We keep hearing from planet observers that Jupiter and Saturn are spoiled when they're low: the air smears the picture into a blue edge on top and a red one below. I want us to make an atmospheric dispersion corrector, a small unit that sits in front of the eyepiece or camera and cancels that smear. About 1,500 a year, middle of the market. We have our own CNC turning and milling, and the usual outside firms for casting, moulding, sheet work, springs, optics, fasteners, plating and anodising.

It goes in a 1.25 inch focuser (31.75 mm) and takes 1.25 inch eyepieces, M28.5 x 0.6 filters on the telescope end, and cameras with the T2 thread, M42 x 0.75. Eyepiece or camera can weigh up to 1 kg, and barrels mustn't get marked. With a camera whose sensor sits 20 mm behind its thread, it should shift blue against red by anything from zero to at least 0.025 mm. Some customers build everything on T2, so they must be able to take off the push-in ends and screw the middle between T2 parts, using no more than 35 mm, without the insides falling out. Complete, it may use up 65 mm of focus travel. Keep 25 mm clear for the light and stay under 200 g.

People will use it outdoors at night with gloves on, from -20 to 40 C. They need to line it up with the horizon, adjust it while looking, have it stay where they leave it, and find a setting again later. Somebody will shove a control against the end of its travel, so allow for 30 N.

---

**What the brief comes down to**

The unit needs an adjustable colour shift with a true zero, a reference to the horizon, and a core that works without its push-in ends. The loads are 10 N from the camera and a 30 N push on a control at its stop. I design for 1,500 a year.

**Cancelling the smear**

1. *Two equal wedges that turn against each other.* Opposed, they act as a plain window. With each turned by an angle a from there, the net wedge is 2 w sin a and its direction stays fixed. The alternative is one 6 degree wedge that slides along the axis. Its effect follows its distance from the sensor, and in a 35 mm body with 24 mm of holder behind it that runs only from 79 to 44 mm. More than half the shift would remain, so it has no zero.

2. *Wedges of 3 degrees, in crown glass.* The sensor lies 58.7 mm behind the middle of the pair. Crown glass differs in index by about 0.008 between blue and red, so the full shift is 58.7 x 0.1047 rad x 0.008 = 0.049 mm. With the same camera right behind the bare core the distance is only 34.7 mm, which gives 34.7 x 0.1047 x 0.008 = 0.029 mm. Wedges of 2 degrees would give about 0.019 mm there and miss the target, and a 10 mm spacer to make up for it would take the core to 39 mm, past its 35. The price of simple wedges is that the whole picture moves too, by about 3.2 mm at full setting (58.7 mm x tan 3.1 degrees). Compound prisms could avoid that but need more glass and cementing.

3. *Glass 31 mm across, 30 mm clear.* Each prism sits with its square face on a seat in an aluminium cell. A short land centres it, and 0.5 mm of silicone round the rim holds it. Cooling by 40 C shrinks the cell about 0.01 mm a side more than the glass, which is 2% of that layer.

**Keeping the core whole when the ends come off**

4. *Three modules on T2 threads: nosepiece, body, eyepiece holder.* The body is 29 mm long. Its 40 mm bore lets the cells pass through the T2 thread, whose crests stand at about 41.2 mm.

5. *A retaining disc of its own.* The holder's spigot could hold the cells in, but with the holder off only the lever studs would then keep them in. The disc screws down on a step in the body, not on the cells, so it can't clamp them. It leaves a socket 5.2 mm deep.

6. *Free-running cells.* They have 0.08 mm of play on the diameter and 0.15 mm endwise before coating. Cells and body are both aluminium, so frost hardly changes this. A 0.5 mm polyester washer between the cells stops one from dragging the other. Damping grease on the rims smooths the motion.

**Setting it with gloves on**

7. *Two levers rather than two knurled rings.* A lever shows its angle by touch, and the two can be spread evenly about a mark. They are 6 mm thick and 8 mm apart along the axis, so they pass with 2 mm between them.

8. *Slots of 150 degrees that share 60.* Full correction needs each lever 90 degrees from zero. The shared 60 degrees let zero fall anywhere in that arc, so the nosepiece needs only rough turning in the focuser: 90 + 60 = 150.

9. *The lever is also the lock.* Twisting it in squeezes the body's wall between a rubber washer outside and the cell inside. I estimate 32 N of squeeze when locked. A quarter turn back leaves about 9 N, enough drag to hold a released lever. Both figures need testing.

10. *A steel stud in a brass lever.* At the stop, 30 N at the tip bends the stud over the slot's outer edge: 30 x 26 mm = 780 N mm, over 1.34 mm³ at the M3 root, is 580 MPa. A brass thread turned in one with the lever would yield, so I buy class 12.9 studs (about 1,080 MPa). The stud's tip stops 1.1 mm short of the glass.

**Finding the horizon**

11. *A scale ring with a bubble level.* It turns all round on the body and is locked by one screw 90 degrees from the level. With the bubble centred, that screw points along the horizon and marks zero. Ticks every 15 degrees let a setting be found again. Ring, level and lock screw all lie behind the body's T2 face, clear of a flat-shouldered T2 part.

**Holding the eyepiece**

12. *Three thumbscrews on a bronze band.* Bare screw tips would mark barrels. The 0.5 mm band rests 0.175 mm below the 31.85 mm bore, and one turn of the screws brings it about 0.5 mm inside. The gap of a free band could creep under a screw tip, so one end is bent out as a 2.5 mm tang that stands in a hole in the holder and keeps the gap between two screws. A 15 degree ramp lifts a sagging barrel over the groove's far wall. The holder's outer end carries the male T2 camera thread. Between the thread and the thumbscrew heads a 46 mm shoulder gives the camera its seat; without it, a camera over about 48 mm wide with a socket deeper than 6.5 mm would meet the heads first.

**How each piece is made**

- Body, nosepiece, holder, cells, disc and scale ring: turned from 6061 tube and anodised, since this volume wouldn't repay casting dies. Threads get reliefs. Cells and ring are hard anodised because they run on the body.
- Level bracket: milled from bar, its foot hollowed to the ring's rim so one screw seats it square.
- Levers, thumbscrews and lock screw: turned from drawn knurled brass rod and chrome plated, so each head has one straight knurl along its length.
- Band: cut from phosphor bronze strip, bent out at one end for the tang, and rolled. Slip washer: stamped from film.
- Bought: prisms, vial, studs, rubber washers, bracket screw.

**Order of assembly**

1. Bond each prism in its cell, one thick edge at the lever's hole and the other opposite its hole, aligned within 1 degree under a laser.
2. Grease the rims. Slide in cell, slip washer and cell from the eyepiece end, then screw down the disc with low-strength thread lock.
3. Lock the studs in the levers, add the washers, and screw them through the slots into the cells.
4. Screw the bracket to the ring, let its thread lock cure, then bond in the vial.
5. Slide the ring on, screw the nosepiece home, and fit the lock screw.
6. Spring the band into the holder with its tang in the hole, fit the thumbscrews, and screw the holder home.

**Check against the brief**

- Colour shift, zero to 0.025 mm: met, 0.049 mm with the holder fitted and 0.029 mm with the same camera right behind the bare core. An eyepiece focusing at the holder's face, 42.7 mm behind the middle of the pair, gets about 0.036 mm.
- Core on T2, 35 mm: met between male T2 threads, 29 mm, and the cells stay in. Both its sockets are female, so a camera with a female thread needs a male-to-male ring. That ring isn't in the model yet, and may add at most 6 mm.
- Focus travel, 65 mm: met, 2 + 29 + 28 = 59 mm.
- Clear opening, 25 mm: met, 27.85 mm at the nosepiece, the narrowest place.
- Mass, 200 g: met. Volumes give about 164 g (aluminium 122, brass 26.5, glass 10, the rest 5.5); I specify 175 g.
- Standard fits: met in size, with a 31.7 mm barrel, 31.85 mm socket, M28.5 x 0.6 and M42 x 0.75. Eyepiece barrels longer than 33 mm stop on the retaining disc before their shoulder seats.
- 30 N at a stop: met, 580 MPa in the stud against a yield of 1,080, and about 120 MPa on the cell's thread against 276.
- 1 kg camera: strength met. With its weight 50 mm behind the thread, the slotted wall bears 10 N x 93 mm = 930 N mm over about 880 mm³, or about 1 MPa against 276. The clamp's grip on a 1 kg eyepiece is to be tested.
- Unmarked barrels: to be tested. A thumbscrew run right in with no eyepiece in place pushes the band 4.1 mm and could still draw its 2.5 mm tang out of its hole. The screw's 7.5 mm shank must be cut to less than 5.9 mm before release, and the test must include that.
- Lining up with the horizon: met in a focuser in line with the telescope. In one that points out sideways, as on a Newtonian, the level is wrong by about the planet's altitude, and the user must set zero by eye. That stays open: the level needs an altitude scale there, unless the buyer agrees to setting by eye. Between T2 parts the thread fixes the body's angle, so the user needs a rotating part if zero falls outside the shared arc; whether we supply one is also a question for the buyer.
- Adjusting while looking: open. The 3.2 mm movement takes a centred planet off any sensor less than 6.4 mm high. If the buyer won't have users re-centre it, the wedges must become compound prisms.
- Finding a setting again: to be tested in the dark. The 24 engraved ticks have no white filling, and must get it if they can't be read.
- Staying put, gloves, -20 to 40 C: to be tested. The cells cover the slots, but nothing seals them.
- Cost: not costed.

Another trade-off: the level hangs on a single screw.

design.py (build123d, millimetres) builds the pieces and their assembly, and ends with product, the parts list, where each made piece names the folder of its shop programs. Its other words: bodies: what moves as one, the first standing still; joins: how the copies of a body hold; joints: a tree, each at 0 in the pose drawn; flexible: thin and springy; stops: copies that meet at the end of a range; order: each copy with the way it comes from, and how far; show: about six seconds of the product at work; stands: false if it is held, hung or bolted down; mounted: what a wall, door or bench holds; part_of: the larger machine; in_place: wound, tied or threaded where it sits; carries: the load of its use; yearly: how many are made in a year; spec: the ratings, loads, sizes and flows of such a product; tolerances: datums, sizes and fits that matter, by piece.

FILE: design.py
"""Atmospheric dispersion corrector, 1.25 inch: two lever-turned wedge prisms between a nosepiece and an eyepiece holder."""
from math import cos, radians, sin, sqrt, tan

from build123d import *


# Standard faces and threads
T2_D, T2_PITCH, T2_L = 42, 0.75, 4  # T2 thread, M42 x 0.75
BARREL_D, EYEPIECE_BORE = 31.7, 31.85  # 1.25 inch barrel and socket
FILTER_D, FILTER_PITCH, FILTER_L = 28.5, 0.6, 5  # 1.25 inch filter thread, M28.5 x 0.6
RELIEF_W, RELIEF_MALE_D, RELIEF_FEMALE_D = 1.2, 40.8, 42.2  # T2 thread reliefs
PITCH = {2.5: 0.45, 3: 0.5, 4: 0.7}  # ISO metric coarse
EDGE, LEAD = 0.3, 0.5  # chamfers on edges and on thread starts
APERTURE = 30

# Prisms, cells and what holds them
PRISM_D, PRISM_T, PRISM_BEVEL, WEDGE = 31, 2.5, 0.1, 3
BORE_D, CELL_PLAY, END_PLAY = 40, 0.08, 0.15  # the coats leave 0.045 and 0.095; the rims run in NLGI 2 optical damping grease for -40 C
CELL_D, CELL_L, CELL_LIP = BORE_D - CELL_PLAY, 6.1, 1
CENTRING_D, CENTRING_L = PRISM_D + 0.2, 0.5  # a dry land that centres the glass
POCKET_D = PRISM_D + 1  # 0.5 of silicone round the glass takes up the cell's shrinkage in frost
SLIP_D, SLIP_BORE, SLIP_T = 39.5, 31, 0.5  # film 0.05 thinner or thicker sets the end play
DISC_T, SPANNER_D, SPANNER_PCD, SPANNER_HOLES = 3.1, 2, 35, 4  # leaves the T2 socket deep enough for a 5 mm spigot

# Body
BODY_D, BODY_L = 46, 29
RING_BORE = 45
SEAT_D, SEAT_L = RING_BORE - 0.1, 6  # the scale ring's seat, H8/h8: 0.065 to 0.15 of play over the coats
TRACK_D, TRACK_W = SEAT_D - 0.8, 3  # the lock screw's tip runs in this groove: it spares the seat and keeps the ring on
SOCKET_L, SHOULDER_BORE, STEP_RELIEF_W = 5.6, 34, 1
SLOT_W, SLOT_PITCH, STACK_Z = 3.4, 8, 14.3  # STACK_Z: midway between the slots
LEVER_GAP = 120  # degrees between the levers at their outer stops
OVERLAP = 60  # degrees that the slots share
TRAVEL = (360 - LEVER_GAP + OVERLAP) / 2
SLOT_Z = {side: STACK_Z - side * SLOT_PITCH / 2 for side in (1, -1)}  # 1: telescope side, -1: eyepiece side
SLOT_ANGLE = {side: side * (LEVER_GAP + TRAVEL) / 2 for side in (1, -1)}
STACK_L = 2 * CELL_L + SLIP_T + END_PLAY
SHOULDER_Z, STEP_Z = STACK_Z - STACK_L / 2, STACK_Z + STACK_L / 2
STUD_Z = (SLOT_PITCH - SLIP_T) / 2

# Nosepiece
NOSE_L = 28.5
NOSE_BORE, NOSE_FLANGE_T, FILTER_RELIEF_D = 27.85, 2, 28.7

# Eyepiece holder and compression band
HOLDER_D, FLANGE_T, FLANGE_FILLET = 40, 1.4, 0.8
CAMERA_Z = 24  # the shoulder that a camera seats on, clear of the thumbscrew heads
HOLDER_L = CAMERA_Z + T2_L
CLAMP_Z, CLAMP_SCREWS = 16.5, 3
GROOVE_W, BAND_W, BAND_CORNER = 8, 7.5, 2
GROOVE_D, BAND_T, BAND_ARC = 33.2, 0.5, 315  # leaves 3.4 of wall, five turns of M4, for a thumbscrew
TANG_W, TANG_L = 2.5, 2.5  # still 1.8 deep in its hole with the screws a turn in
TANG_ANGLE = 360 / CLAMP_SCREWS - BAND_ARC / 2  # puts the band's gap midway between two thumbscrews
RAMP_D, RAMP_ANGLE = EYEPIECE_BORE + 0.5, 15  # lifts a sagging barrel from the band over the groove's far wall
RAMP_L = (RAMP_D - EYEPIECE_BORE) / 2 / tan(radians(RAMP_ANGLE))

# Levers and screws
LEVER_D, LEVER_L, LEVER_TEETH = 6, 25, 18
STUD_D, STUD_L, STUD_OUT = 3, 14, 7.2  # class 12.9, set in the lever to a gauge within 0.05; even with no washer it stops 0.3 short of the glass
STUD_TAP_L, STUD_DRILL_L = 8, 9.5
WASHER_D, WASHER_BORE, WASHER_T = 6, 2.8, 1  # free sizes; the bore is stretched on the stud and keeps it there
WASHER_SQUEEZE = 0.2  # 32 N when locked; undone a quarter turn, 9 N stay and the lever's tip drags with 1.8 N
LEVER_R = BODY_D / 2 + WASHER_T - WASHER_SQUEEZE
THUMB_HEAD_D, THUMB_HEAD_L, THUMB_TEETH, THUMB_D, THUMB_L = 10, 6.5, 30, 4, 7.5
LOCK_HEAD_D, LOCK_HEAD_L, LOCK_TEETH, LOCK_D, LOCK_L = 6, 5.5, 18, 3, 7
LOCK_COLLAR_D, LOCK_COLLAR_L = 4.5, 1
KNURL_DEPTH, KNURL_ROUND, HEAD_EDGE = 0.5, 0.3, 0.4  # the knurl's depth is before rounding

# Scale ring and level
RING_D, RING_L = 52, 5.7
RING_X = (SEAT_L - RING_L) / 2  # ring, level and lock screw all lie behind the body's T2 face
BEVEL_D, BEVEL_L = 48, 1
LOCK_Z, LEVEL_ANGLE = 3, 90
LOCK_X = RING_X + LOCK_Z
TICKS, TICK_CUTTER, TICK_DEPTH = 24, 1, 0.25
SHORT_TICK, LONG_TICK = 0.5, 1.2  # how far the ticks run down the bevel, as a share of it
VIAL_D, VIAL_L, VIAL_LINES = 5, 13, 4.4  # drawn without its spirit and bubble
VIAL_BORE = VIAL_D + 0.1  # through the upper cheek and 1 into the lower
BRACKET_L, BRACKET_W, CHEEK_T = 15, 6.5, 2
FLOOR_T, VIAL_Z, BRACKET_H = 1.8, 4.8, 8.2  # above the ring's rim
CHANNEL_L, LEVEL_Z = BRACKET_L - 2 * CHEEK_T, BRACKET_W / 2
SADDLE = (RING_D - sqrt(RING_D**2 - BRACKET_L**2)) / 2  # the foot is hollowed to the rim, so that it seats square and can't swivel
FIX_D, FIX_L, FIX_HEAD_D, FIX_CLEAR_D = 2.5, 5, 5.6, 2.9  # ISO 10642 M2.5 x 5, its tip clear of the body

AXIS_Z, BODY_ANGLE, HOLDER_ANGLE = 44.3, 92, 19

UP = (Align.CENTER, Align.CENTER, Align.MIN)
DOWN = (Align.CENTER, Align.CENTER, Align.MAX)


def rims(part, *places):
    """The round edges at the given (diameter, height) places."""
    return [e for e in part.edges().filter_by(GeomType.CIRCLE) for d, z in places if abs(2 * e.radius - d) + abs(e.arc_center.Z - z) < 1e-4]


def radial(angle, z):
    """A plane on the axis whose z points outward at that angle."""
    return Plane((0, 0, z), x_dir=(0, 0, 1), z_dir=(cos(radians(angle)), sin(radians(angle)), 0))


def slot_end(along, inset=-STUD_D / 2):
    """A point beside the stud's axis at one stop (along > 0) or the other, for a slot whose middle lies on +x."""
    half = radians(TRAVEL / 2)
    return inset / sin(half) + abs(along) * cos(half), along * sin(half)


def make_body():
    with BuildPart() as body:
        Cylinder(SEAT_D / 2, SEAT_L, align=UP)
        with Locations((0, 0, SEAT_L)):
            Cylinder(BODY_D / 2, BODY_L - SEAT_L, align=UP)
        for d, start, end in (
            (T2_D, 0, SOCKET_L - RELIEF_W),
            (RELIEF_FEMALE_D, SOCKET_L - RELIEF_W, SOCKET_L),
            (SHOULDER_BORE, SOCKET_L, SHOULDER_Z),
            (BORE_D, SHOULDER_Z, STEP_Z),
            (RELIEF_FEMALE_D, STEP_Z, STEP_Z + STEP_RELIEF_W),
            (T2_D, STEP_Z + STEP_RELIEF_W, BODY_L),
        ):
            with Locations((0, 0, start)):
                Cylinder(d / 2, end - start, align=UP, mode=Mode.SUBTRACT)
        chamfer(rims(body, (SEAT_D, 0), (BODY_D, BODY_L)), EDGE)
        with BuildSketch(Plane.XY.offset(LOCK_X)):
            Circle(BODY_D / 2)
            Circle(TRACK_D / 2, mode=Mode.SUBTRACT)
        extrude(amount=TRACK_W / 2, both=True, mode=Mode.SUBTRACT)
        for side in SLOT_Z:  # lever slots: the stud stops flat against each end
            with BuildSketch(Plane.XY.offset(SLOT_Z[side])):
                Polygon(slot_end(0), slot_end(-BODY_D), (BODY_D, 0), slot_end(BODY_D), rotation=SLOT_ANGLE[side], align=None)
            extrude(amount=SLOT_W / 2, both=True, mode=Mode.SUBTRACT)
    return body.part


def t2_spigot():
    """A male T2 thread with its relief, standing on z = 0."""
    with BuildPart() as spigot:
        Cylinder(RELIEF_MALE_D / 2, RELIEF_W, align=UP)
        with Locations((0, 0, RELIEF_W)):
            Cylinder(T2_D / 2, T2_L - RELIEF_W, align=UP)
        chamfer(rims(spigot, (T2_D, T2_L)), LEAD)
    return spigot.part


def make_nosepiece():
    with BuildPart() as nose:
        add(t2_spigot())
        Cylinder(BODY_D / 2, NOSE_FLANGE_T, align=DOWN)
        Cylinder(BARREL_D / 2, NOSE_L, align=DOWN)
        Hole(NOSE_BORE / 2)
        with Locations((0, 0, FILTER_L - NOSE_L)):
            Cylinder(FILTER_D / 2, FILTER_L, align=DOWN, mode=Mode.SUBTRACT)
            Cylinder(FILTER_RELIEF_D / 2, RELIEF_W, align=UP, mode=Mode.SUBTRACT)
        chamfer(rims(nose, (BARREL_D, -NOSE_L), (BODY_D, -NOSE_FLANGE_T), (NOSE_BORE, T2_L)), EDGE)
    return nose.part


def make_holder():
    with BuildPart() as holder:
        add(t2_spigot(), rotation=(180, 0, 0))
        Cylinder(BODY_D / 2, FLANGE_T, align=UP)
        Cylinder(HOLDER_D / 2, CAMERA_Z, align=UP)
        with Locations((0, 0, CAMERA_Z)):
            Cylinder(BODY_D / 2, FLANGE_T, align=DOWN)  # camera shoulder
            add(t2_spigot())  # T2 camera thread
        Hole(EYEPIECE_BORE / 2)
        with Locations((0, 0, CLAMP_Z)):
            Cylinder(GROOVE_D / 2, GROOVE_W, mode=Mode.SUBTRACT)
        with Locations((0, 0, CLAMP_Z - GROOVE_W / 2)):
            Cone(EYEPIECE_BORE / 2, RAMP_D / 2, RAMP_L, align=DOWN, mode=Mode.SUBTRACT)
        fillet(rims(holder, (HOLDER_D, FLANGE_T), (HOLDER_D, CAMERA_Z - FLANGE_T)), FLANGE_FILLET)
        chamfer(rims(holder, (BODY_D, 0), (BODY_D, FLANGE_T), (BODY_D, CAMERA_Z - FLANGE_T), (BODY_D, CAMERA_Z)), EDGE)
        chamfer(rims(holder, (EYEPIECE_BORE, HOLDER_L), (EYEPIECE_BORE, -T2_L)), EDGE)
        with Locations(*[radial(360 / CLAMP_SCREWS * k, CLAMP_Z) for k in range(CLAMP_SCREWS)]):
            Cylinder(THUMB_D / 2, HOLDER_D, align=UP, mode=Mode.SUBTRACT)
        with Locations(radial(TANG_ANGLE, CLAMP_Z)):  # the band's tang stands in this hole, made with the thumbscrews' tapping drill
            Cylinder((THUMB_D - PITCH[THUMB_D]) / 2, HOLDER_D, align=UP, mode=Mode.SUBTRACT)
    return holder.part


def make_cell():
    with BuildPart() as cell:
        Cylinder(CELL_D / 2, CELL_L, align=UP)
        Hole(APERTURE / 2)
        for d, start in ((CENTRING_D, CELL_LIP), (POCKET_D, CELL_LIP + CENTRING_L)):
            with Locations((0, 0, start)):
                Cylinder(d / 2, CELL_L, align=UP, mode=Mode.SUBTRACT)
        chamfer(rims(cell, (CELL_D, 0), (CELL_D, CELL_L), (POCKET_D, CELL_L)), EDGE)
        with Locations(radial(0, STUD_Z)):
            Cylinder(STUD_D / 2, CELL_D, align=UP, mode=Mode.SUBTRACT)
    return cell.part


def make_prism():
    with BuildPart() as prism:
        Cylinder(PRISM_D / 2, 2 * PRISM_T, align=UP)
        chamfer(rims(prism, (PRISM_D, 0)), PRISM_BEVEL)
        split(bisect_by=Plane.XY.offset(PRISM_T).rotated((0, -WEDGE, 0)), keep=Keep.BOTTOM)  # thick edge at +x
    return prism.part


def make_slip_washer():
    with BuildPart() as washer:
        Cylinder(SLIP_D / 2, SLIP_T, align=UP)
        Hole(SLIP_BORE / 2)
    return washer.part


def make_disc():
    with BuildPart() as disc:
        Cylinder(T2_D / 2, DISC_T, align=UP)
        Hole(APERTURE / 2)
        chamfer(rims(disc, (T2_D, 0)), LEAD)
        chamfer(rims(disc, (T2_D, DISC_T), (APERTURE, 0), (APERTURE, DISC_T)), EDGE)
        with PolarLocations(SPANNER_PCD / 2, SPANNER_HOLES):
            Hole(SPANNER_D / 2)
    return disc.part


def tick_path(share):
    """The (radius, height) of the engraver's centre: over the ring's face, then down that share of the bevel."""
    lift, slope = TICK_CUTTER / 2 - TICK_DEPTH, Vector((RING_D - BEVEL_D) / 2, -BEVEL_L)
    knee = Vector(BEVEL_D / 2 + lift * BEVEL_L / (slope.length + slope.X), RING_L + lift)
    return [(p.X, p.Y) for p in (Vector(BODY_D / 2 + TICK_CUTTER / 2, knee.Y), knee, knee + slope * share)]


def tick(share):
    path = [Vector(r, 0, z) for r, z in tick_path(share)]
    with BuildPart() as stroke:
        with Locations(*path):
            Sphere(TICK_CUTTER / 2)
        for a, b in zip(path, path[1:]):
            with Locations(Plane(a, z_dir=b - a)):
                Cylinder(TICK_CUTTER / 2, (b - a).length, align=UP)
    return stroke.part


def make_scale_ring():
    short, long = tick(SHORT_TICK), tick(LONG_TICK)
    with BuildPart() as ring:
        with BuildSketch(Plane.XZ):
            Polygon((RING_BORE / 2, 0), (RING_D / 2, 0), (RING_D / 2, RING_L - BEVEL_L), (BEVEL_D / 2, RING_L), (RING_BORE / 2, RING_L), align=None)
        revolve(axis=Axis.Z)
        chamfer(rims(ring, (RING_D, 0)), EDGE)
        for stroke, start in ((short, 0), (long, 360 / TICKS)):
            with PolarLocations(0, TICKS // 2, start):
                add(stroke, mode=Mode.SUBTRACT)
        for angle, z, d in ((0, LOCK_Z, LOCK_D), (LEVEL_ANGLE, LEVEL_Z, FIX_D)):
            with Locations(radial(angle, z)):
                Cylinder(d / 2, RING_D, align=UP, mode=Mode.SUBTRACT)
    return ring.part


def make_bracket():
    with BuildPart() as bracket:
        with Locations((0, 0, BRACKET_H)):
            Box(BRACKET_W, BRACKET_L, BRACKET_H + SADDLE, align=DOWN)
        with Locations((0, 0, -RING_D / 2)):
            Cylinder(RING_D / 2, BRACKET_W, rotation=(0, 90, 90), mode=Mode.SUBTRACT)
        with Locations((0, 0, FLOOR_T)):
            Box(BRACKET_W, CHANNEL_L, BRACKET_H, align=UP, mode=Mode.SUBTRACT)
            CounterSinkHole(FIX_CLEAR_D / 2, FIX_HEAD_D / 2, counter_sink_angle=90)
        with Locations(Plane((0, -VIAL_L / 2, VIAL_Z), z_dir=(0, 1, 0))):
            Cylinder(VIAL_BORE / 2, BRACKET_L, align=UP, mode=Mode.SUBTRACT)
    return bracket.part


def make_bracket_screw():
    with BuildPart() as screw:
        Cone(FIX_D / 2, FIX_HEAD_D / 2, (FIX_HEAD_D - FIX_D) / 2, align=DOWN)
        Cylinder(FIX_D / 2, FIX_L, align=DOWN)
        with BuildSketch():
            RegularPolygon(0.75, 6, major_radius=False)
        extrude(amount=-1.1, mode=Mode.SUBTRACT)
    return screw.part


def make_vial():
    with BuildPart() as vial:
        Cylinder(VIAL_D / 2, VIAL_L)
        with Locations((0, 0, VIAL_LINES / 2), (0, 0, -VIAL_LINES / 2)):
            Torus(VIAL_D / 2, 0.15, mode=Mode.SUBTRACT)  # the lines that the bubble is read between
    return vial.part


def make_band():
    radius = GROOVE_D / 2
    with BuildPart() as band:
        with BuildSketch(Plane.XZ):
            with Locations((radius - BAND_T / 2, 0)):
                Rectangle(BAND_T, BAND_W)
        revolve(axis=Axis.Z, revolution_arc=BAND_ARC)
        fillet(band.edges().filter_by(lambda e: abs(e.length - BAND_T) < 1e-4), BAND_CORNER)
        with Locations((radius - BAND_T / 2, 0, 0)):  # the tang, drawn without its bend radius
            Box(BAND_T / 2 + TANG_L, BAND_T, TANG_W, align=(Align.MIN, Align.MIN, Align.CENTER))
    return band.part


def knurl_section(d, teeth):
    """Straight-knurled rod, d over its rounded crests."""
    with BuildSketch() as section:
        Polygon(*[Vector(d / 2 - KNURL_DEPTH * (k % 2), 0).rotate(Axis.Z, 180 / teeth * k) for k in range(2 * teeth)], align=None)
        fillet(section.vertices(), KNURL_ROUND)
        scale(by=d / section.sketch.bounding_box().size.X)
    return section.sketch


def knurled_head(d, length, teeth):
    with BuildPart() as head:
        extrude(knurl_section(d, teeth), amount=length)
        with BuildSketch(Plane.XZ):  # chamfer across the knurl
            Polygon((d / 2 - HEAD_EDGE, length), (d / 2 + HEAD_EDGE, length - 2 * HEAD_EDGE), (d / 2 + HEAD_EDGE, length), align=None)
        revolve(axis=Axis.Z, mode=Mode.SUBTRACT)
    return head.part


def knurled_screw(head_d, head_l, teeth, d, length, collar_d=0, collar_l=0):
    """A straight-knurled head above z = 0 and a threaded shank below."""
    head = knurled_head(head_d, head_l, teeth)
    with BuildPart() as screw:
        Cylinder(d / 2, length, align=DOWN)
        chamfer(rims(screw, (d, -length)), LEAD)
        if collar_l:
            Cylinder(collar_d / 2, collar_l, align=UP)
        with Locations((0, 0, collar_l)):
            add(head)
    return screw.part


def make_lever():
    with BuildPart() as lever:
        add(knurled_head(LEVER_D, LEVER_L, LEVER_TEETH))
        Cylinder(STUD_D / 2, STUD_TAP_L, align=UP, mode=Mode.SUBTRACT)
        Cylinder((STUD_D - PITCH[STUD_D]) / 2, STUD_DRILL_L, align=UP, mode=Mode.SUBTRACT)
    return lever.part


def make_stud():
    with BuildPart() as stud:
        Cylinder(STUD_D / 2, STUD_L, align=DOWN)
        chamfer(rims(stud, (STUD_D, 0), (STUD_D, -STUD_L)), EDGE)
    return stud.part


def make_thumbscrew():
    return knurled_screw(THUMB_HEAD_D, THUMB_HEAD_L, THUMB_TEETH, THUMB_D, THUMB_L)


def make_lock_screw():
    return knurled_screw(LOCK_HEAD_D, LOCK_HEAD_L, LOCK_TEETH, LOCK_D, LOCK_L, LOCK_COLLAR_D, LOCK_COLLAR_L)


def make_lever_washer():
    with BuildPart() as washer:
        Cylinder(WASHER_D / 2, WASHER_T, align=UP)
        Hole(WASHER_BORE / 2)
    return washer.part


def spoke(x, angle=0, r=0):
    """A place r from the optical axis, its z pointing outward."""
    return Pos(x, 0, AXIS_Z) * Rot(angle, 0, 0) * Pos(0, 0, r)


def coaxial(x, angle=0, way=1):
    """A place on the optical axis, its z along the axis (way -1: toward the telescope) and its x pointing outward."""
    return spoke(x, angle) * Plane((0, 0, 0), x_dir=(0, 0, 1), z_dir=(way, 0, 0)).location


def outward(angle):
    return [0, -sin(radians(angle)), cos(radians(angle))]


LEVER_ANGLE = {side: BODY_ANGLE + side * LEVER_GAP / 2 for side in SLOT_Z}
# One thick edge lies away from its lever and the other at its lever: the wedges cancel with the levers together and level,
# and add up to an upright wedge, thick edge on top, as the levers spread.
THICK_EDGE = {1: 180, -1: 0}  # each prism is turned to this within 1 degree under a laser, before its cement sets
CELL_AT = {side: coaxial(SLOT_Z[side] + side * STUD_Z, LEVER_ANGLE[side], -side) for side in SLOT_Z}
THUMB_X, THUMB_ANGLES = BODY_L + CLAMP_Z, [HOLDER_ANGLE + 360 / CLAMP_SCREWS * k for k in range(CLAMP_SCREWS)]
LEVEL_AT = spoke(RING_X + LEVEL_Z, LEVEL_ANGLE, RING_D / 2)

if __name__ == "__main__":
    cell, prism, lever, stud, washer, thumbscrew = make_cell(), make_prism(), make_lever(), make_stud(), make_lever_washer(), make_thumbscrew()
    assembly = Compound(children=[
        coaxial(0, BODY_ANGLE) * make_body(),  # Body-1
        coaxial(0) * make_nosepiece(),  # Nosepiece-1
        coaxial(BODY_L, HOLDER_ANGLE) * make_holder(),  # Eyepiece holder-1
        coaxial(THUMB_X, HOLDER_ANGLE + TANG_ANGLE) * make_band(),  # Compression band-1
        *[spoke(THUMB_X, angle, GROOVE_D / 2 + THUMB_L) * thumbscrew for angle in THUMB_ANGLES],  # Thumbscrew
        *[CELL_AT[side] * cell for side in SLOT_Z],  # Prism cell
        *[CELL_AT[side] * Pos(0, 0, CELL_LIP) * Rot(0, 0, THICK_EDGE[side]) * prism for side in SLOT_Z],  # Wedge prism
        coaxial(STACK_Z - SLIP_T / 2) * make_slip_washer(),  # Slip washer-1
        coaxial(STEP_Z) * make_disc(),  # Retaining disc-1
        *[spoke(SLOT_Z[side], LEVER_ANGLE[side], LEVER_R) * lever for side in SLOT_Z],  # Lever
        *[spoke(SLOT_Z[side], LEVER_ANGLE[side], LEVER_R - STUD_OUT + STUD_L) * stud for side in SLOT_Z],  # Lever stud, thread lock
        *[spoke(SLOT_Z[side], LEVER_ANGLE[side], LEVER_R - WASHER_T) * washer for side in SLOT_Z],  # Lever washer
        coaxial(RING_X) * make_scale_ring(),  # Scale ring-1
        spoke(LOCK_X, 0, TRACK_D / 2 + LOCK_L) * make_lock_screw(),  # Lock screw-1
        LEVEL_AT * make_bracket(),  # Level bracket-1
        LEVEL_AT * Pos(0, 0, FLOOR_T) * make_bracket_screw(),  # Bracket screw, thread lock-1
        LEVEL_AT * Pos(0, 0, VIAL_Z) * Rot(90, 0, 0) * make_vial(),  # Bubble vial-1
    ])


def thread(male, d, pitch, start, end):
    return {"male": male, "d": d, "pitch": pitch, "from": list(start), "to": list(end)}


def t2(male, start, end):
    return thread(male, T2_D, T2_PITCH, (0, 0, start), (0, 0, end))


def tapped(d, angle, z, inner_d, outer_d):
    return thread(False, d, PITCH[d], *(radial(angle, z).offset(across / 2).origin for across in (outer_d, inner_d)))


def anodised(folder, *threads):
    return {"folder": folder, "material": "aluminium 6061-T6", "finish": "#2b2c2e anodised aluminium", "threads": list(threads)}


def shank(d, length):
    return thread(True, d, PITCH[d], (0, 0, -length), (0, 0, -2 * PITCH[d]))

def plated(folder, *threads):
    return {"folder": folder, "material": "brass C360", "finish": "chrome", "threads": list(threads)}


def screw_joint(name, on, x, angle, d, tight=0):
    """Positive angles undo the screw, until it is off its thread."""
    return {"name": name, "type": "screw", "on": on, "moves": name, "at": [x, 0, AXIS_Z], "axis": outward(angle), "pitch": PITCH[d],
            "range": [tight, round(360 * OFF_THREAD / PITCH[d])], "comes_out": True}


def axial_hinge(name, lock, holds_by, **more):
    return {"name": name, "type": "hinge", "on": "body", "moves": name, "at": [0, 0, AXIS_Z], "axis": [1, 0, 0], "after": {lock: UNDO}, "holds_by": holds_by, **more}


def lever_steps(n, angle):
    """The stud is set in its lever and takes the washer; then all three go in through the slot."""
    onto = [{"put": [f"{name}-{n}"], "from": outward(angle + 180), "travel": STUD_L} for name in (STUD, "Lever washer")]
    return [{"group": f"handle {n}", "steps": [{"put": [f"Lever-{n}"]}, *onto]}, {"put": [f"@handle {n}"], "from": outward(angle), "travel": STUD_L}]


UNDO, OFF_THREAD = 90, 4.2  # a quarter turn frees a lever or the ring, and one the other way locks a lever hard; 4.2 mm takes any screw out
SQUEEZE = 360  # a turn presses the band on the smallest undercut barrel; with no eyepiece a thumbscrew runs on to its head

ZERO, SPREAD = 360 - LEVEL_ANGLE, 55  # with the level on top, the levers meet at the lock screw and spread to either side of it
STUD, FIX = "Lever stud, thread lock", "Bracket screw, thread lock"
product = {
    "name": "Atmospheric dispersion corrector, 1.25 inch",
    "yearly": 1500,
    "pieces": {
        "Body": anodised("body", t2(False, 0, SOCKET_L - RELIEF_W), t2(False, BODY_L, STEP_Z + STEP_RELIEF_W)),
        "Nosepiece": anodised("nosepiece", t2(True, T2_L, RELIEF_W), thread(False, FILTER_D, FILTER_PITCH, (0, 0, -NOSE_L), (0, 0, FILTER_L - NOSE_L))),
        "Eyepiece holder": anodised("holder", t2(True, -T2_L, -RELIEF_W), t2(True, HOLDER_L, CAMERA_Z + RELIEF_W), *[tapped(THUMB_D, a - HOLDER_ANGLE, CLAMP_Z, GROOVE_D, HOLDER_D) for a in THUMB_ANGLES]),
        "Prism cell": anodised("cell", tapped(STUD_D, 0, STUD_Z, POCKET_D, CELL_D)),  # hard anodised, as is the scale ring
        "Retaining disc": anodised("disc", t2(True, 0, DISC_T)),
        "Scale ring": anodised("scale_ring", tapped(LOCK_D, 0, LOCK_Z, RING_BORE, RING_D), tapped(FIX_D, LEVEL_ANGLE, LEVEL_Z, RING_BORE, RING_D)),
        "Level bracket": anodised("bracket"),
        # The knurled pieces are cut from drawn knurled rod and plated with nickel-chrome.
        "Lever": plated("lever", thread(False, STUD_D, PITCH[STUD_D], (0, 0, 0), (0, 0, STUD_TAP_L))),
        "Thumbscrew": plated("thumbscrew", shank(THUMB_D, THUMB_L)),
        "Lock screw": plated("lock_screw", shank(LOCK_D, LOCK_L)),
        "Compression band": {"folder": "band", "material": "phosphor bronze", "finish": "#6b4c35 bronze", "flexible": True},  # the thumbscrews bend it onto the barrel; drawn at rest throughout
        "Slip washer": {"folder": "slip_washer", "material": "PET", "finish": "black plastic"},
        "Wedge prism": {"bought": "round wedge prism 31 mm, 3 degrees, multicoated crown glass, thick edge marked", "material": "glass", "finish": "clear", "grams": 5},
        "Bubble vial": {"bought": "spirit level vial 5 x 13", "material": "acrylic", "finish": "#8fe06a clear", "grams": 0.3},
        "Lever washer": {"bought": "polyurethane rubber washer 2.8 x 6 x 1, 90 Shore A", "material": "TPU", "finish": "black rubber"},
        STUD: {"bought": "ROD M3x14", "material": "alloy steel 42CrMo4", "finish": "zinc steel"},  # bought as class 12.9 with zinc flake
        FIX: {"bought": "ISO10642 M2.5x5", "material": "stainless steel 304", "finish": "blackened stainless steel"},  # its lock cures before the vial goes in
    },
    "bodies": {
        "body": ["Body-1"],
        **{f"prism {n}": [f"Prism cell-{n}", f"Wedge prism-{n}"] for n in (1, 2)},
        **{f"lever {n}": [f"Lever-{n}", f"{STUD}-{n}", f"Lever washer-{n}"] for n in (1, 2)},
        "scale ring": ["Scale ring-1", "Level bracket-1", f"{FIX}-1", "Bubble vial-1"],
        "lock screw": ["Lock screw-1"],
        **{f"thumbscrew {n}": [f"Thumbscrew-{n}"] for n in (1, 2, 3)},
    },
    "joins": [
        *[[f"Wedge prism-{n}", f"Prism cell-{n}", "glue"] for n in (1, 2)],  # neutral-cure silicone round the rim, kept clear of the stud's hole
        *[[f"{STUD}-{n}", f"Lever-{n}", "glue"] for n in (1, 2)],  # screwed in with high-strength thread lock; the end in the cell turns freely
        ["Retaining disc-1", "Body-1", "glue"],  # screwed down on its step with low-strength thread lock
        ["Bubble vial-1", "Level bracket-1", "glue"],  # silicone in both cheeks, which also plugs the open one
        ["Compression band-1", "Eyepiece holder-1", "snap"],
    ],
    "joints": [
        # A lever squeezes the body's wall between its washer and its cell: hard when locked, and lightly when undone, so that it stays where it is let go.
        axial_hinge("prism 1", "lever 1", ["Lever washer-1", "Body-1"], range=[0, TRAVEL]),
        axial_hinge("prism 2", "lever 2", ["Lever washer-2", "Body-1"], range=[-TRAVEL, 0]),
        axial_hinge("scale ring", "lock screw", ["Lock screw-1", "Body-1"]),
        *[screw_joint(f"lever {n}", f"prism {n}", SLOT_Z[side], LEVER_ANGLE[side], STUD_D, -UNDO) for n, side in enumerate(SLOT_Z, 1)],
        screw_joint("lock screw", "scale ring", LOCK_X, 0, LOCK_D),
        *[screw_joint(f"thumbscrew {n}", "body", THUMB_X, angle, THUMB_D, -SQUEEZE) for n, angle in enumerate(THUMB_ANGLES, 1)],
    ],
    "stops": [{"joint": f"prism {n}", "at": end, "between": [f"{STUD}-{n}", "Body-1"]} for n, side in enumerate(SLOT_Z, 1) for end in (0, side * TRAVEL)],
    "order": [
        {"put": ["Body-1"]},
        {"group": "cell 1", "steps": [{"put": ["Prism cell-1"]}, {"put": ["Wedge prism-1"], "from": [-1, 0, 0], "travel": 10}]},
        {"group": "cell 2", "steps": [{"put": ["Prism cell-2"]}, {"put": ["Wedge prism-2"], "from": [1, 0, 0], "travel": 10}]},
        *[{"put": [name], "from": [1, 0, 0], "travel": BODY_L} for name in ("@cell 1", "Slip washer-1", "@cell 2", "Retaining disc-1")],
        *[step for n, side in enumerate(SLOT_Z, 1) for step in lever_steps(n, LEVER_ANGLE[side])],
        {"group": "ring", "steps": [
            {"put": ["Scale ring-1"]},
            *[{"put": [name], "from": outward(LEVEL_ANGLE), "travel": 15} for name in ("Level bracket-1", f"{FIX}-1")],
            {"put": ["Bubble vial-1"], "from": outward(LEVEL_ANGLE - 90), "travel": BRACKET_L},
        ]},
        {"put": ["@ring"], "from": [-1, 0, 0], "travel": 15},
        {"put": ["Nosepiece-1"], "from": [-1, 0, 0], "travel": 15},
        {"put": ["Lock screw-1"], "from": outward(0), "travel": 12},
        {"group": "holder", "steps": [
            {"put": ["Eyepiece holder-1"]},
            {"put": ["Compression band-1"], "in_place": "opened"},  # curled up by hand, pushed down the bore and let spring into its groove, the tang in its hole
            *[{"put": [f"Thumbscrew-{n}"], "from": outward(angle), "travel": 12} for n, angle in enumerate(THUMB_ANGLES, 1)],
        ]},
        {"put": ["@holder"], "from": [1, 0, 0], "travel": 15},
    ],
    "show": [
        {"move": {"lock screw": UNDO, "lever 1": UNDO, "lever 2": UNDO}, "seconds": 0.5},
        {"move": {"scale ring": -LEVEL_ANGLE}, "seconds": 1.2},
        {"move": {"lock screw": 0, "prism 1": ZERO - LEVER_ANGLE[1], "prism 2": ZERO - 360 - LEVER_ANGLE[-1]}, "seconds": 1.8},
        {"move": {"prism 1": ZERO - SPREAD - LEVER_ANGLE[1], "prism 2": ZERO + SPREAD - 360 - LEVER_ANGLE[-1]}, "seconds": 1.8},
        {"move": {"lever 1": 0, "lever 2": 0}, "seconds": 0.7},
    ],
    "stands": False,
    "mounted": ["Nosepiece-1"],
    "part_of": "telescope",  # an accessory, clamped in the focuser by its nosepiece
    "tolerances": {
        "Body": {"general": "ISO 2768-fH", "datums": [[BODY_D / 2 - 1, 0, BODY_L], [BORE_D / 2, 0, STACK_Z]],
                 "features": [{"at": [BORE_D / 2, 0, STACK_Z], "size": "H7", "ra": 0.8},
                              *[{"at": [SEAT_D / 2, 0, LOCK_X + side * (TRACK_W + 1) / 2], "size": "h8", "ra": 0.8} for side in (1, -1)],
                              {"at": [BORE_D / 2 - 1, 0, SHOULDER_Z], "place": 0.02}, {"at": [BORE_D / 2 + 0.5, 0, STEP_Z], "place": 0.02},
                              *[{"at": list(radial(SLOT_ANGLE[side], SLOT_Z[side] + wall * SLOT_W / 2).offset(BODY_D / 2 - 1).origin), "place": 0.05} for side in SLOT_Z for wall in (1, -1)]]},
        "Prism cell": {"general": "ISO 2768-fH", "datums": [[0, CELL_D / 2 - 2, 0], [0, CELL_D / 2, CELL_L / 2]],
                       "features": [{"at": [0, CELL_D / 2, CELL_L / 2], "size": "js7", "ra": 0.8}, {"at": [0, CELL_D / 2 - 2, CELL_L], "place": 0.02},
                                    {"at": [0, CENTRING_D / 2, CELL_LIP + CENTRING_L / 2], "size": "H9"},
                                    {"at": [CELL_D / 2 - 2, 0, STUD_Z], "d": STUD_D, "position": 0.1}]},
        "Scale ring": {"general": "ISO 2768-fH", "features": [{"at": [-RING_BORE / 2, 0, RING_L / 2], "size": "H8", "ra": 0.8}]},
        "Eyepiece holder": {"general": "ISO 2768-fH", "features": [{"at": [EYEPIECE_BORE / 2, 0, HOLDER_L - 2], "size": [-0.03, 0.04]}]},
        "Nosepiece": {"general": "ISO 2768-fH", "features": [{"at": [BARREL_D / 2, 0, -NOSE_L / 2], "size": [-0.04, 0.03]}]},
        **{name: {"general": "ISO 2768-fH"} for name in ("Retaining disc", "Level bracket")},
    },
    "carries": [{"on": ["Eyepiece holder-1"], "newtons": 10}],
    "spec": {"size": [NOSE_L + BODY_L + HOLDER_L, None, None], "grams": 175, "use": "outdoor", "celsius": [-20, 40],
             "loads": [{"joint": f"prism {n}", "newtons": 30} for n in (1, 2)],  # a finger's hard push on a lever at its stop
             "mates": [["Body-1", "M42x0.75"], ["Eyepiece holder-1", "M42x0.75"], ["Nosepiece-1", "M28.5x0.6"]]},
}
